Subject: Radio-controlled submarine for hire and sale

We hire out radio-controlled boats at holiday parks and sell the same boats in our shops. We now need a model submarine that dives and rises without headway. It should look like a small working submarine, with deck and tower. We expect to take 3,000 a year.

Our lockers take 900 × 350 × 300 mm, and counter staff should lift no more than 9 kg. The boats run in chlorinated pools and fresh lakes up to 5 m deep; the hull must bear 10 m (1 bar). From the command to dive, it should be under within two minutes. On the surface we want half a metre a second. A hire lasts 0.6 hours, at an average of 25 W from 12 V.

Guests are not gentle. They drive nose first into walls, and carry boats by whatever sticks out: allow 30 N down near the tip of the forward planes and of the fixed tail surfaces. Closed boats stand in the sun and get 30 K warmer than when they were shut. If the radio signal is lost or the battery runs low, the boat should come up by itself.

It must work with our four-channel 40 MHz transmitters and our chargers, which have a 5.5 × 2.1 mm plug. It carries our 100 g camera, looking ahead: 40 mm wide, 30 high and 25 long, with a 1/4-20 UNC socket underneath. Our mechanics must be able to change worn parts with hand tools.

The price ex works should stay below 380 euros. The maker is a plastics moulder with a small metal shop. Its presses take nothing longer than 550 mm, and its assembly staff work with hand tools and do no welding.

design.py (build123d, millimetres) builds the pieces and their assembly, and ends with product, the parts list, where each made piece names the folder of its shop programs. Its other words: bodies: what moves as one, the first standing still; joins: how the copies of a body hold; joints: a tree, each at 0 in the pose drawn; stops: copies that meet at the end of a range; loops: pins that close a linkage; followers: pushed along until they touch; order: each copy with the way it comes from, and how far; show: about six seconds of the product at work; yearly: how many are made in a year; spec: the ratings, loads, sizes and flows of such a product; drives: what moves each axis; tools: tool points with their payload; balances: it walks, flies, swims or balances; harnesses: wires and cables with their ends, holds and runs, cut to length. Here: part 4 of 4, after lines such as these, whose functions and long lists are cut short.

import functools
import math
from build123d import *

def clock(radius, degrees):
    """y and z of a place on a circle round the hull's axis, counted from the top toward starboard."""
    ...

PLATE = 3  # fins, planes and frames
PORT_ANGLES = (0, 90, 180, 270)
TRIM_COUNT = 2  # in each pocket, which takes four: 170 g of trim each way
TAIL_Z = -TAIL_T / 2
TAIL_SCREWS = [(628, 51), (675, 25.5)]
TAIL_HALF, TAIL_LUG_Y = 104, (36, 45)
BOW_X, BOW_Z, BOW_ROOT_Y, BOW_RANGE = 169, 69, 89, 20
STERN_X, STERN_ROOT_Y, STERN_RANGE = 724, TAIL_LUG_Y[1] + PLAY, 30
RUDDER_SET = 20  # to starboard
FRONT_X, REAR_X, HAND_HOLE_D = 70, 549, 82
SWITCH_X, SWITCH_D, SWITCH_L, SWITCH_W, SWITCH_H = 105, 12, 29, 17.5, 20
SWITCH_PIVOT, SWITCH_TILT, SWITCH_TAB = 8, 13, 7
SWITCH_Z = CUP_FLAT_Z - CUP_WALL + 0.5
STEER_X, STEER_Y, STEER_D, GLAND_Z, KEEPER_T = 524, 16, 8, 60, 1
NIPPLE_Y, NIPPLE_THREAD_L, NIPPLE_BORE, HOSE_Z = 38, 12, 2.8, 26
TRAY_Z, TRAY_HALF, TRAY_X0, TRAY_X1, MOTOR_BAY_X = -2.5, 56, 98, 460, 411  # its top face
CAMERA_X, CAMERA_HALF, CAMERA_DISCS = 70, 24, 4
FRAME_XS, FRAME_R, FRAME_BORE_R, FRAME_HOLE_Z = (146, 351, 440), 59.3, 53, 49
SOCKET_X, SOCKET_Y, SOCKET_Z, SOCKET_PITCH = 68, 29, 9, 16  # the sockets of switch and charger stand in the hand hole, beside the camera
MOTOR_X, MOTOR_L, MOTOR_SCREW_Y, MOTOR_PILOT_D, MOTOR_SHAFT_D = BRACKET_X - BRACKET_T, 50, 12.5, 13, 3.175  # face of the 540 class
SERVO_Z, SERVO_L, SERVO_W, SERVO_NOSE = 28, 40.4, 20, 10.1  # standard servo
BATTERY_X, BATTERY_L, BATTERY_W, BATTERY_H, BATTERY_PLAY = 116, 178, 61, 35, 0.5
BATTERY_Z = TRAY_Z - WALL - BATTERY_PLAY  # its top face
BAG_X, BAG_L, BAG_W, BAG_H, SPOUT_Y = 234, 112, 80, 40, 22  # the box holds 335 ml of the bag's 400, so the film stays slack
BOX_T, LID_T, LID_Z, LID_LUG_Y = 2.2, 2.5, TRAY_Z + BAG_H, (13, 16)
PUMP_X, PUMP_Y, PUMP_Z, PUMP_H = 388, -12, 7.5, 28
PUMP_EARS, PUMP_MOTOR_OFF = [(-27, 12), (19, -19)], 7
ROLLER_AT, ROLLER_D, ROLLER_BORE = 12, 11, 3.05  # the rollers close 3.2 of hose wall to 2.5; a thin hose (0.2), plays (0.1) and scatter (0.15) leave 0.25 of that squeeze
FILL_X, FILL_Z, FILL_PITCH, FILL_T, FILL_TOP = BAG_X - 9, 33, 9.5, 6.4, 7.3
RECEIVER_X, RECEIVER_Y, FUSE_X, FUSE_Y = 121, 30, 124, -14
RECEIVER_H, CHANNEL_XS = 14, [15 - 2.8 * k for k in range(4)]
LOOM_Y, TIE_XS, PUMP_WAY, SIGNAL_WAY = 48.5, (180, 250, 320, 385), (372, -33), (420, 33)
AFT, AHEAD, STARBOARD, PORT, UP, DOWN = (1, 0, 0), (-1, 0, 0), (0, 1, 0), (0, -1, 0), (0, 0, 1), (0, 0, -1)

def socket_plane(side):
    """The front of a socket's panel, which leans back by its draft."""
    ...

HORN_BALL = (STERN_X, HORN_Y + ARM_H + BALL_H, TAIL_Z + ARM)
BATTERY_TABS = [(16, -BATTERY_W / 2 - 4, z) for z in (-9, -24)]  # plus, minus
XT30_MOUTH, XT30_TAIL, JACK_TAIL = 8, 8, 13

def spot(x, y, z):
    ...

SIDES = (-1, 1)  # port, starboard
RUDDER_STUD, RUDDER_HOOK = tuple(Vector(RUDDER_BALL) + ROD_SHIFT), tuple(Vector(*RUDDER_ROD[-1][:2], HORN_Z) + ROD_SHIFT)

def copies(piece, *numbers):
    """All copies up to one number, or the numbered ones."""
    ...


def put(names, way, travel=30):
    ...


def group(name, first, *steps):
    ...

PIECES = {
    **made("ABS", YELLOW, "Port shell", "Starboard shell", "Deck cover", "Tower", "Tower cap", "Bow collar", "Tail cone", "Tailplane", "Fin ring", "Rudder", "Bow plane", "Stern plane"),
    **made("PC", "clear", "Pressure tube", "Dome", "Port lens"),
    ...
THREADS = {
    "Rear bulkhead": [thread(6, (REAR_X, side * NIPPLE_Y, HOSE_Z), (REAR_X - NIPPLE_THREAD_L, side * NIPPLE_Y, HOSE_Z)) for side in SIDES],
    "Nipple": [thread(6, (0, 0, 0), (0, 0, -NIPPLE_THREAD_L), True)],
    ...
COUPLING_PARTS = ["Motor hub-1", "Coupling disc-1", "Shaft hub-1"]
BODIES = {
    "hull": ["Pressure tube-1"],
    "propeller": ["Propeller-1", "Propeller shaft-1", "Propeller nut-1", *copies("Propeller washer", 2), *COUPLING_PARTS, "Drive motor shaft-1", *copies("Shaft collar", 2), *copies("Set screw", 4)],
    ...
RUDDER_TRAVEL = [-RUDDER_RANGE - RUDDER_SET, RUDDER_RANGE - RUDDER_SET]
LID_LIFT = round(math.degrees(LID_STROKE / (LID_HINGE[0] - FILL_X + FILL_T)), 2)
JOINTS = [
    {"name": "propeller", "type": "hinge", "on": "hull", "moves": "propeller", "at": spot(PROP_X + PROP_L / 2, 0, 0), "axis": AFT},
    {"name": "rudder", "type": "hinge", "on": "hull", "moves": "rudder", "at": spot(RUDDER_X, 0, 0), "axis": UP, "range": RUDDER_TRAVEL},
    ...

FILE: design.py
# Set screws and the screws of motors and bracket are fitted with thread locker, which is kept off all plastics; seals and roller pins are greased
# Charging: the hull is open, since the battery may give off hydrogen. The dome's six screws are slackened and stay in; the ring turns to its keyholes and lifts off with the dome, and the charger plugs into its socket.
# Trimming: discs are shifted between the keel's open pockets.
# Propeller: the rudder's two pins are unscrewed; with the starboard plane's screw out and the horn's set screw slack, the joiner draws out to port, and a socket reaches the nut.
# Battery, pump hose and drive: with the switch loom unplugged and links, propeller and tail off, the rear bulkhead's six screws free it, and it slides aft with the whole chassis. Tube, shells and keel stay together.
SOCKET_WAY = socket_plane(1).z_dir
ORDER = [
    {"put": ["Rear bulkhead-1"]},
    put(["Bush-1", *copies("Standoff insert", 4)], AHEAD, 80),
    put(copies("Standoff", 4), AHEAD, 80),
    put(copies("Port O-ring", 2), AFT),
    put(["Nipple-1", "Test plug-1"], AFT),
    put("Strainer-1", AFT),
    {"put": ["Hose-1"], "in_place": "threaded"},  # clipped on the nipple now; it hangs aside, and is pushed on the pump once the chassis is on
    {"put": ["Hose clip-2"], "along": "Hose-1"},
    put("Tube O-ring-2", AHEAD),
    *[{"group": f"servo {k}", "steps": [{"put": [f"Servo-{k}", f"Servo output-{k}"]}, put(copies("Servo grommet", 4 * k)[-4:], UP)]} for k in (1, 2)],
    group("drive", "Drive bracket-1",
          put(["Drive motor-1", "Drive motor shaft-1"], AHEAD, 40),
          put(copies("Capacitor", 3, 4), DOWN),
          put(copies("Motor washer", 2), AFT, 80),
          put(copies("Motor screw", 2), AFT, 80),
          put(COUPLING_PARTS, AFT, 80),
          put("Propeller shaft-1", AFT, 80),
          put("Shaft collar-1", AFT, 200),
          put(copies("Set screw", 3), DOWN, 40),
          put("Thrust washer-1", AFT, 200),
          put("@servo 1", UP, 40),
          put("@servo 2", UP, 40),
          put(copies("Servo screw", 8), UP),
          put(copies("Servo nut", 8), DOWN, 60)),
    put("@drive", AHEAD, 260),
    # The steering shafts go onto the centred servos, which float on their grommets, and line the bracket up before it is screwed fast. The ball links take up the last half tooth.
    *[step for k in (1, 2) for step in (group(f"gland {k}", f"Steering shaft-{k}", put(f"Gland O-ring-{k}", UP)), put(f"@gland {k}", UP, 40))],
    put(copies("Bracket screw", 4), AHEAD, 70),
    put("Shaft keeper-1", UP),
    put("Keeper screw-1", UP),
    put("Shaft seal-1", AFT, 180),
    put("Thrust disc-1", AFT, 180),
    put("Shaft collar-2", AFT, 180),
    put("Set screw-4", DOWN),
    group("rotor", "Pump rotor-1", put([*copies("Roller pin", 3), "Rotor journal-1"], UP), put(copies("Pump roller", 3), UP), put("Rotor cap-1", UP)),
    group("pump loop", "Pump hose-1", put(copies("Pump hose clip", 2), STARBOARD), put(copies("Pump elbow", 2), STARBOARD)),
    group("pump", "Pump housing-1",
          put(["Pump motor-1", "Pump motor shaft-1"], DOWN),
          put(copies("Capacitor", 2), STARBOARD),
          put(copies("Gearbox screw", 2), UP),
          put("@rotor", UP),
          put("@pump loop", UP)),
    group("trough", "Battery trough-1", put("Battery pad-1", UP, 40)),
    group("chassis", "Tray-1",
          put("@trough", DOWN),
          put("Ballast bag-1", UP, 70),
          put("Bag lid-1", UP),
          put("Lid pin-1", PORT),
          put("Lid pin-2", STARBOARD),
          put(["Fill switch-1", "Fill switch lever-1", "Fill switch terminals-1"], AHEAD),
          put(copies("Fill switch screw", 2), AHEAD),
          put(["Speed board-1", "Ballast board-1", "Receiver-1", "Fuse holder-1"], UP, 70),
          put([*copies("Board screw", 8), "Fuse screw-1"], UP, 70),
          put(["Switch socket-1", "Charge socket-1"], SOCKET_WAY),
          put(copies("Socket screw", 2), SOCKET_WAY),
          put("Socket nut-1", -SOCKET_WAY, 12),
          put("Tray frame-1", AHEAD, 110),
          put("Tray frame-2", AFT, 130),
          put("Tray frame-3", AFT, 40),
          put("Leak probe-1", AFT),
          put("Probe screw-1", AFT),
          put("Leak probe-2", AHEAD),
          put("Probe screw-2", AHEAD),
          put("@pump", UP, 120),
          {"put": ["Bag hose-1"], "in_place": "threaded"},
          *[{"put": [name], "along": "Bag hose-1"} for name in copies("Hose clip", 3, 4)],
          put("Battery-1", AHEAD, 250),
          put("Hexagon post-5", DOWN),
          put("Post screw-1", UP),
          put("Trim screw-1", DOWN, 40),
          *[put(name, UP) for name in (*copies("Trim weight", 4 * TRIM_COUNT + CAMERA_DISCS)[-CAMERA_DISCS:], "Trim nut-5")]),
    {"put": ["Hose clip-1"], "along": "Hose-1"},
    put("@chassis", AHEAD, 70),
    *[put(copies(name, *numbers), way, travel) for numbers, outside, inside in (((1, 2), PORT, STARBOARD), ((3, 4), STARBOARD, PORT)) for name, way, travel in (("Cheek screw", outside, 30), ("Cheek washer", inside, 10), ("Cheek nut", inside, 10))],
    put("Pump cover-1", UP, 40),
    put(copies("Pump screw", 2), UP, 70),
    group("stalk", "Bow stalk-1", put("Stalk liner-1", PORT, 100), put("Stop pin-1", AFT)),
    group("bow gear", "Stalk saddle-1",
          put("@stalk", AFT, 10),
          put("Stalk clamp-1", AFT),
          put(copies("Clamp screw", 3), AHEAD),
          put(copies("Clamp nut", 3), AFT),
          put(copies("Tie rod", 2), AFT),
          put(copies("Hexagon post", 2), AHEAD)),
    group("lower ties", "Rod yoke-1", put(copies("Tie rod", 3, 4), AFT), put(copies("Hexagon post", 3, 4), AHEAD)),
    group("front end", "Front bulkhead-1",
          put(copies("Dome insert", 6), AHEAD),
          {"put": ["Main switch-1", "Switch lever-1"], "path": [[0, 0, -24], [60, 0, 0]]},
          put("Switch boot-1", UP),
          put("Tube O-ring-1", AFT)),
    group("cylinder", "Pressure tube-1",
          put("@bow gear", UP, 60),
          put("@lower ties", DOWN, 60),
          put("@front end", AHEAD, 100),
          put(copies("Tie washer", 4), AHEAD),
          put(copies("Tie screw", 4), AHEAD)),
    put("@cylinder", AHEAD, 460),
    put(copies("Tie buffer", 4), AFT),
    put(copies("Tie washer", 5, 6, 7, 8), AFT),
    put(copies("Buffer screw", 4), AFT),
    put("Dome O-ring-1", AHEAD),
    put("Dome-1", AHEAD),
    put("Dome ring-1", AHEAD, 70),
    put(copies("Dome screw", 6), AHEAD, 80),
    group("port half", "Port shell-1", put(["Anchor nut-1", *copies("Collar nut", 2)], STARBOARD)),
    group("starboard half", "Starboard shell-1", put("Anchor nut-2", PORT)),
    put("@port half", PORT, 120),
    put(copies("Keel bolt", 4), PORT, 70),
    put(copies("Keel weight", 4), STARBOARD, 60),
    put("@starboard half", STARBOARD, 120),
    put(copies("Keel nut", 4), STARBOARD),
    put(copies("Anchor washer", 2), AFT, 80),
    put(copies("Anchor screw", 2), AFT, 80),
    put(copies("Trim stud", 2), PORT, 60),
    *[put(copies("Trim weight", 2 * k + 1, 2 * k + 2), PORT if k < TRIM_COUNT else STARBOARD) for k in range(2 * TRIM_COUNT)],
    put(copies("Trim nut", 2), PORT),
    put(copies("Trim nut", 3, 4), STARBOARD),
    put("Deck cover-1", UP),
    put(copies("Cover screw", 2), PORT, 40),
    put(copies("Cover screw", 3, 4), STARBOARD, 40),
    put("Tower-1", UP),
    put("Tower cap-1", UP),
    put("Lifting eye-1", UP, 70),
    put(copies("Tower screw", 2), PORT),
    put(copies("Tower screw", 3, 4), STARBOARD),
    group("tail", "Tail cone-1",
          put("Tail bush-1", AFT),
          put("Fin ring-1", AFT, 50),
          put("Fin screw-1", DOWN),
          put("Fin screw-2", UP),
          put(copies("Tailplane", 2), DOWN, 90),
          put(copies("Tailplane washer", 4), UP),
          put(copies("Tailplane screw", 4), UP),
          put(copies("Tailplane washer", 5, 6, 7, 8), DOWN),
          put(copies("Tailplane nut", 4), DOWN)),
    put("@tail", AFT, 180),
    put(copies("Cone screw", 4), AFT, 40),
    put("Propeller washer-1", AFT),
    put("Propeller-1", AFT, 40),
    put("Propeller washer-2", AFT),
    put("Propeller nut-1", AFT),
    group("horn", "Plane horn-1", put("Ball stud-2", STARBOARD), put("Stud nut-2", PORT)),
    put("@horn", AFT),
    put("Plane joiner-1", PORT, 130),
    put("Horn set screw-1", AFT),
    put("Stern plane-1", PORT),
    put("Stern plane-2", STARBOARD),
    put(copies("Plane screw", 2), DOWN),
    put("Rudder-1", AFT),
    put("Rudder pin-1", DOWN),
    put("Rudder pin-2", UP),
    group("rudder lever", "Steering arm-1", put("Ball stud-3", UP), put("Stud nut-3", DOWN)),
    put("@rudder lever", UP),
    group("plane lever", "Steering arm-2", put("Ball stud-1", UP), put("Stud nut-1", DOWN)),
    put("@plane lever", UP),
    put(copies("Arm screw", 2), UP),
    group("rudder linkage", "Rudder rod-1", put("Ball link-3", AHEAD)),
    put("@rudder linkage", UP, 60),

    put("Rod nut-1", DOWN, 10),
    group("plane linkage", "Plane rod-1", put("Ball link-1", AHEAD), put("Ball link-2", AFT)),
    put("@plane linkage", (0, 0.7, 0.7)),
    group("nose", "Bow collar-1", *[put(f"Port lens-{k}", (0, *clock(-1, -angle)), 15) for k, angle in enumerate(PORT_ANGLES, 1)], put("Bow bumper-1", AHEAD)),
    put("@nose", AHEAD, 100),
    put("Collar screw-1", DOWN),
    put("Collar screw-2", UP),
    put("Shaft collar-3", PORT),
    put("Shaft collar-4", STARBOARD),
    put(copies("Set screw", 5, 6), AFT),
    put("Bow plane-1", PORT),
    put("Bow plane-2", STARBOARD),
    put(copies("Cross pin", 2), UP),
]


# ---------------------------------------------------------------- wiring

def end(on, by, at, out, **more):
    return {"on": on, "by": by, "at": spot(*at), "out": out, **more}


def tie(k, side):
    return {"tie": "Tray-1", "at": spot(TIE_XS[k], side * LOOM_Y, TRAY_Z + 2.4), "along": AFT}


def battery_tab(k):
    x, y, z = BATTERY_TABS[k]
    return end("Battery-1", "spade 4.8", (BATTERY_X + x + 6, y, BATTERY_Z + z), AHEAD)


def fuse_tab(side):
    return end("Fuse holder-1", "spade 4.8", (FUSE_X - 13, FUSE_Y + side * 3.5, TRAY_Z + 8), AHEAD)


def switch_tab(side):
    return end("Main switch-1", "flag", (SWITCH_X, side * SWITCH_TAB, SWITCH_Z - SWITCH_H - 5), (0, side, 0))


def socket_tails(name, side, tail):
    return end(name, "solder", (SOCKET_X + tail, side * SOCKET_Y, SOCKET_Z), AFT, row=DOWN, pitch=5)


def channel(number):
    return end("Receiver-1", "Dupont 3", (RECEIVER_X + CHANNEL_XS[number - 1], RECEIVER_Y, TRAY_Z + RECEIVER_H), UP, row=STARBOARD, keyed="numbered sleeves")


def servo_lead(k):
    return end(f"Servo-{k}", "lead", (STEER_X + SERVO_NOSE, SIDES[k - 1] * STEER_Y, 5.3), AFT, row=STARBOARD, pitch=1)


# +12V      battery, 10 A fuse (Fuse lead), charging socket and switch socket (Supply), main switch (Switch loom); then a 1.5 A resettable fuse, the speed board's bridge and the drive motor (1 A, 3.3 A stalled), by Supply and Motor loom
# +12V_AUX  2 A resettable fuse on the speed board, by Board link: the ballast board's bridge and the pump (0.6 A, limited to 1.1 A), by Motor loom
# +5V       2 A converter on the ballast board, by Radio lead: receiver, and from it both servos (0.6 A each at most), by Signal loom
# The controller reads throttle and dive channels (Radio lead), the motor's current (Board link), both leak probes (Signal loom) and the battery's volts.
# It gauges the bag by the rise of the hull's air pressure while the pump runs, and ends filling at 300 ml (about 70 mbar).
# As a second stop, it fills only while the fill switch's normally closed contact conducts (Fill lead): a loose plug or a broken wire reads as full.
HARNESSES = [
    {"name": "Fuse lead", "after": "Pump screw-2",
     "ends": {"battery": battery_tab(0), "fuse": fuse_tab(-1)},
     "runs": [["battery", 62, spot(94, -32, -4), "fuse"]],
     "wires": [["BATTERY", "battery.1", "fuse.1", "AWG18 silicone red", 3.5]]},
    {"name": "Supply", "after": "Pump screw-2",
     "ends": {"board": {"board": "Speed board-1", "ref": "J1"}, "fuse": fuse_tab(1), "battery": battery_tab(1), "switch": socket_tails("Switch socket-1", -1, XT30_TAIL), "charger": socket_tails("Charge socket-1", 1, JACK_TAIL)},
     "holds": {"side": {"at": spot(112, -38, 12), "along": AFT}, "middle": {"at": spot(92, 4, 16), "along": STARBOARD}},
     "runs": [["board", 60, "side"], ["side", 38, "switch"], ["side", 70, spot(100, -44, -10), "battery"], ["side", 50, "middle"], ["middle", 32, "charger"], ["middle", 24, "fuse"]],
     "wires": [["FUSED", "fuse.1", "switch.1", "AWG18 silicone red", 3.5], ["+12V", "switch.2", "board.1", "AWG18 silicone red", 3.5], ["GND", "battery.1", "board.2", "AWG18 silicone black", 3.5],
               ["FUSED", "switch.1", "charger.1", "AWG18 silicone red", 0.7], ["GND", "battery.1", "charger.2", "AWG18 silicone black", 0.7]]},
    {"name": "Switch loom", "after": "Switch boot-1",
     "ends": {"plug": end("Switch socket-1", "XT30", (SOCKET_X - XT30_MOUTH, -SOCKET_Y, SOCKET_Z), AHEAD, row=DOWN, after="Buffer screw-4"), "in": switch_tab(1), "out": switch_tab(-1)},
     "runs": [["plug", 100, spot(45, -25, 20), spot(70, -17, 31), "in"], ["plug", 90, spot(45, -29, 19), spot(70, -24, 27), "out"]],
     "wires": [["FUSED", "plug.1", "in.1", "AWG18 silicone red", 3.5], ["+12V", "out.1", "plug.2", "AWG18 silicone red", 3.5]]},
    {"name": "Board link", "after": "Pump screw-2",
     "ends": {"speed": {"board": "Speed board-1", "ref": "J3"}, "ballast": {"board": "Ballast board-1", "ref": "J1"}},
     "runs": [["speed", 40, "ballast"]],
     "wires": [[net, f"speed.{pin}", f"ballast.{pin}", f"AWG24 {colour}", amps] for pin, (net, colour, amps) in enumerate((("CURRENT", "blue", 0.01), ("+12V_AUX", "red", 1.4), ("GND", "black", 1.4), ("AHEAD", "green", 0.01), ("ASTERN", "white", 0.01)), 1)]},
    {"name": "Motor loom", "after": "Pump screw-2",
     "ends": {"speed": {"board": "Speed board-1", "ref": "J2"}, "ballast": {"board": "Ballast board-1", "ref": "J2"},
              "motor": end("Drive motor-1", "solder", (MOTOR_X - MOTOR_L - 4.5, 0, 1.8), UP, row=STARBOARD, pitch=24),
              "pump": end("Pump motor-1", "solder", (PUMP_X, PUMP_Y + PUMP_MOTOR_OFF - 1.5, PUMP_Z - 57.5), PORT, row=AFT, pitch=22)},
     "holds": {f"tie {k}": tie(k, -1) for k in (1, 2, 3)},
     "runs": [{"via": via, "cover": "twisted"} for via in (["speed", 70, "tie 1"], ["ballast", 95, spot(214, -24, 28), spot(228, -48, 8), "tie 1"], ["tie 1", 72, "tie 2", 67, "tie 3", 100, spot(418, -28, 28), "motor"], ["tie 2", 135, spot(*PUMP_WAY, TRAY_Z), spot(380, -33, -34), "pump"])],
     "wires": [["MOTOR_A", "speed.1", "motor.1", "AWG18 silicone yellow", 1.3], ["MOTOR_B", "speed.3", "motor.2", "AWG18 silicone blue", 1.3],
               ["PUMP_A", "ballast.1", "pump.1", "AWG24 orange", 0.6], ["PUMP_B", "ballast.2", "pump.2", "AWG24 brown", 0.6]]},
    {"name": "Signal loom", "after": "Pump screw-2",
     "ends": {"channel 1": channel(1), "channel 2": channel(2), "servo 1": servo_lead(1), "servo 2": servo_lead(2), "ballast": {"board": "Ballast board-1", "ref": "J4"},
              "probe": end("Leak probe-1", "lead", (FRAME_XS[2] + PLATE + 1.5, 5, 4 - FRAME_HOLE_Z), UP, row=STARBOARD, pitch=1),
              "bow probe": end("Leak probe-2", "lead", (FRAME_XS[0] - 1.5, 8, 2 - FRAME_HOLE_Z), STARBOARD, row=UP, pitch=1)},
     "holds": {**{f"tie {k}": tie(k, 1) for k in range(4)}, "tape": {"by": "tape", "on": "Servo-2", "after": "Servo nut-8", "at": spot(510, STEER_Y + SERVO_W / 2 + 1.6, 7), "along": AFT}},
     "runs": [["channel 1", 65, "tie 0"], ["channel 2", 70, "tie 0"], ["ballast", 75, spot(222, 47, 16), "tie 1"], ["tie 0", 72, "tie 1", 72, "tie 2", 67, "tie 3", 138, spot(440, 48, 1), spot(476, 50, 0), spot(492, 40, -1), "tape"],
              ["tie 3", 105, spot(*SIGNAL_WAY, TRAY_Z), spot(436, 20, -28), "probe"], ["tape", 85, spot(538, 28, 12), spot(540, 0, 16), "servo 1"], ["tape", 45, spot(534, 28, 6), spot(540, 22, 5), "servo 2"],
              ["tie 0", 120, spot(139, 51, TRAY_Z), spot(141, 38, -36), "bow probe"]],
     "wires": [*[[net, f"channel {k}.{pin}", f"servo {k}.{pin}", f"AWG26 {colour}", amps] for k, signal in ((1, "RUDDER"), (2, "PLANES")) for pin, (net, colour, amps) in enumerate((("GND", "black", 0.6), ("+5V", "red", 0.6), (signal, "white", 0.01)), 1)],
               *[[net, f"ballast.{first + pin}", f"{probe}.{pin}", f"AWG26 {colour}", 0.01] for first, probe in ((0, "probe"), (3, "bow probe")) for pin, (net, colour) in enumerate((("PROBE", "blue"), ("GND", "black")), 1)]]},
    {"name": "Radio lead", "after": "Pump screw-2",
     "ends": {"ballast": {"board": "Ballast board-1", "ref": "J5"}, "channel 3": channel(3), "channel 4": channel(4)},
     "runs": [["ballast", 55, "channel 3"], ["ballast", 60, "channel 4"]],
     "wires": [["GND", "ballast.1", "channel 3.1", "AWG24 black", 1.3], ["+5V", "ballast.2", "channel 3.2", "AWG24 red", 1.3], ["THROTTLE", "ballast.3", "channel 3.3", "AWG26 white", 0.01], ["DIVE", "ballast.4", "channel 4.3", "AWG26 yellow", 0.01]]},
    {"name": "Fill lead", "after": "Pump screw-2",
     "ends": {"ballast": {"board": "Ballast board-1", "ref": "J3"}, "switch": end("Fill switch terminals-1", "solder", (FILL_X - FILL_T / 2 - 1.6, 0, FILL_Z + 7.1), AHEAD, row=STARBOARD, pitch=16)},
     "runs": [["ballast", 45, "switch"]],
     "wires": [["FULL", "ballast.1", "switch.1", "AWG26 green", 0.01], ["GND", "ballast.2", "switch.2", "AWG26 black", 0.01]]},
    {"name": "Aerial", "after": "Pump screw-2",
     "ends": {"receiver": end("Receiver-1", "lead", (RECEIVER_X, RECEIVER_Y - 13, TRAY_Z + 10), PORT), "tip": end("Tray frame-3", "open", (FRAME_XS[2] + PLATE, 0, FRAME_HOLE_Z), AHEAD)},
     "holds": {"eye": {"by": "glue", "on": "Tray frame-1", "at": spot(FRAME_XS[0] + PLATE / 2, 0, FRAME_HOLE_Z), "along": AFT},
               **{f"tape {k}": {"by": "tape", "on": "Tray-1", "at": spot(x, BAG_W / 2 + BOX_T + 0.4, 24), "along": AFT} for k, x in enumerate(TIE_XS[1:3], 1)}},
     "runs": [["receiver", 65, "eye", 122, spot(226, 42, 26), "tape 1", 71, "tape 2", 145, spot(354, 43, 26), spot(392, 26, 42), "tip"]],
     "wires": [["AERIAL", "receiver.1", "tip.1", "AWG26 white", 0.01]]},
]


def pumped(degrees):
    """The rotor's turn, with the rollers rolling on the hose."""
    return {"ballast pump": degrees, **{f"roller {k}": -round(degrees * (1 + 2 * ROLLER_AT / ROLLER_D)) for k in (1, 2, 3)}}


product = {
    "name": "Neptune SB-1 radio-controlled submarine",
    "yearly": 3000,
    "pieces": {name: {**piece, **({"threads": THREADS[name]} if name in THREADS else {})} for name, piece in PIECES.items()},
    "bodies": BODIES,
    "joins": [
        *[[name, "Bow collar-1", "glue"] for name in copies("Port lens", 4)],
        *[[name, "Tray-1", "glue"] for name in (*copies("Tray frame", 3), "Battery trough-1", "Receiver-1", "Ballast bag-1")],  # receiver and bag on adhesive tape
        ["Battery pad-1", "Battery trough-1", "glue"],
        *[[name, "Rear bulkhead-1", "press"] for name in ("Bush-1", "Shaft seal-1", *copies("Standoff insert", 4))],  # inserts are pressed in hot
        *[[name, "Front bulkhead-1", "press"] for name in copies("Dome insert", 6)],
        *[[name, other, "press"] for name in copies("Roller pin", 3) for other in ("Pump rotor-1", "Rotor cap-1")],
        ["Rotor journal-1", "Pump rotor-1", "press"],
        *[[name, "Bag lid-1", "press"] for name in copies("Lid pin", 2)],
        *[[f"Capacitor-{k}", motor, "solder"] for motor, numbers in (("Pump motor-1", (1, 2)), ("Drive motor-1", (3, 4))) for k in numbers],
        *[[name, hose, "crimp"] for hose, clips in (("Hose-1", copies("Hose clip", 2)), ("Bag hose-1", copies("Hose clip", 3, 4)), ("Pump hose-1", copies("Pump hose clip", 2))) for name in clips],
        *[[f"Cross pin-{k}", other, "press"] for k in (1, 2) for other in ("Bow stalk-1", f"Bow plane-{k}")],
        *[[name, f"Servo-{k}", "snap"] for k in (1, 2) for name in copies("Servo grommet", 4 * k)[-4:]],  # rubber, squeezed through the ears' holes
        ["Stop pin-1", "Bow stalk-1", "press"],
        ["Tower cap-1", "Tower-1", "glue"],
        ["Bow bumper-1", "Bow collar-1", "glue"],
        ["Fin ring-1", "Tail cone-1", "glue"],
        ["Tail bush-1", "Tail cone-1", "press"],  # takes no thrust; its flange and the propeller keep it in
        ["Strainer-1", "Nipple-1", "press"],
        *[[hose, name, "press"] for hose, *barbs in (("Hose-1", "Nipple-1", "Pump elbow-2"), ("Pump hose-1", *copies("Pump elbow", 2)), ("Bag hose-1", "Pump elbow-1", "Ballast bag-1")) for name in barbs],  # stretched over the barbs
    ],
    "joints": JOINTS,
    "stops": [
        *[{"joint": "bow planes", "at": side * BOW_RANGE, "between": ["Stop pin-1", "Stalk clamp-1"]} for side in SIDES],
        {"joint": "bag lid", "at": 0, "between": ["Bag lid-1", "Tray-1"]},
        {"joint": "bag lid", "at": LID_LIFT, "between": ["Bag lid-1", "Fill switch-1"]},
    ],
    "followers": [{"joint": "fill lever", "between": ["Fill switch lever-1", "Bag lid-1"], "toward": -1}],
    "loops": [
        {"between": ["rudder rod", "rudder arm"], "type": "ball", "at": spot(*RUDDER_STUD), "axis": UP},
        {"between": ["plane rod", "stern planes"], "type": "ball", "at": spot(*HORN_BALL), "axis": STARBOARD},
    ],
    "drives": [
        {"joint": "propeller", "by": ["Drive motor-1", "Drive motor shaft-1"], "rated": 0.028, "peak": 0.07, "speed": 20400},  # the water takes about 0.02 N m at 3400 rpm
        {"joint": "rudder", "by": ["Servo-1", "Servo output-1"], "rated": 0.13, "peak": 0.33, "speed": 270},
        {"joint": "stern planes", "by": ["Servo-2", "Servo output-2"], "rated": 0.13, "peak": 0.33, "speed": 270},
        {"joint": "ballast pump", "by": ["Pump motor-1", "Pump motor shaft-1"], "rated": 0.12, "peak": 0.22, "speed": 1380},
    ],
    "tools": [{"on": "Tray-1", "at": spot(CAMERA_X, 0, TRAY_Z), "payload_kg": 0.1}],
    "balances": True,  # it swims upright on its keel weights; ashore it stands on the keel's sole
    "harnesses": HARNESSES,
    "order": ORDER,
    "show": [
        {"move": {**pumped(720), "bag lid": LID_LIFT, "rudder": -RUDDER_SET, "bow planes": -BOW_RANGE / 2}, "seconds": 1.5},
        {"move": {"propeller": 1080, "stern planes": STERN_RANGE}, "seconds": 1.2},
        {"move": {"propeller": 2160, "stern planes": 0, "rudder": RUDDER_TRAVEL[0]}, "seconds": 1.2},
        {"move": {"propeller": 3240, "stern planes": -STERN_RANGE, "rudder": RUDDER_TRAVEL[1]}, "seconds": 1.2},
        {"move": {"propeller": 4320, "stern planes": 0, "rudder": 0, "bow planes": BOW_RANGE / 2, "bag lid": 0, **pumped(0)}, "seconds": 1.5},
    ],
    "spec": {
        "size": [781, 290, None],
        "grams": 7800,
        "volts": 12,
        "watts": 25,
        "run_hours": 0.6,
        "loads": [
            {"in": "Pressure tube-1", "bar": 1},  # the water at 10 m, which presses from outside
            {"on": "Bow plane-2", "newtons": 30, "way": DOWN, "at": spot(BOW_X, 140, BOW_Z)},  # knocks
            {"on": "Tailplane-2", "newtons": 30, "way": DOWN, "at": spot(TAIL_SCREWS[1][0], TAIL_HALF - 5, TAIL_Z)},
        ],
        "flows": [{"of": "water", "bar": 1, "in": spot(REAR_X + 8, NIPPLE_Y, HOSE_Z), "out": spot(BAG_X + BAG_L + 1, SPOUT_Y, HOSE_Z), "bore": 2}],
    },
}
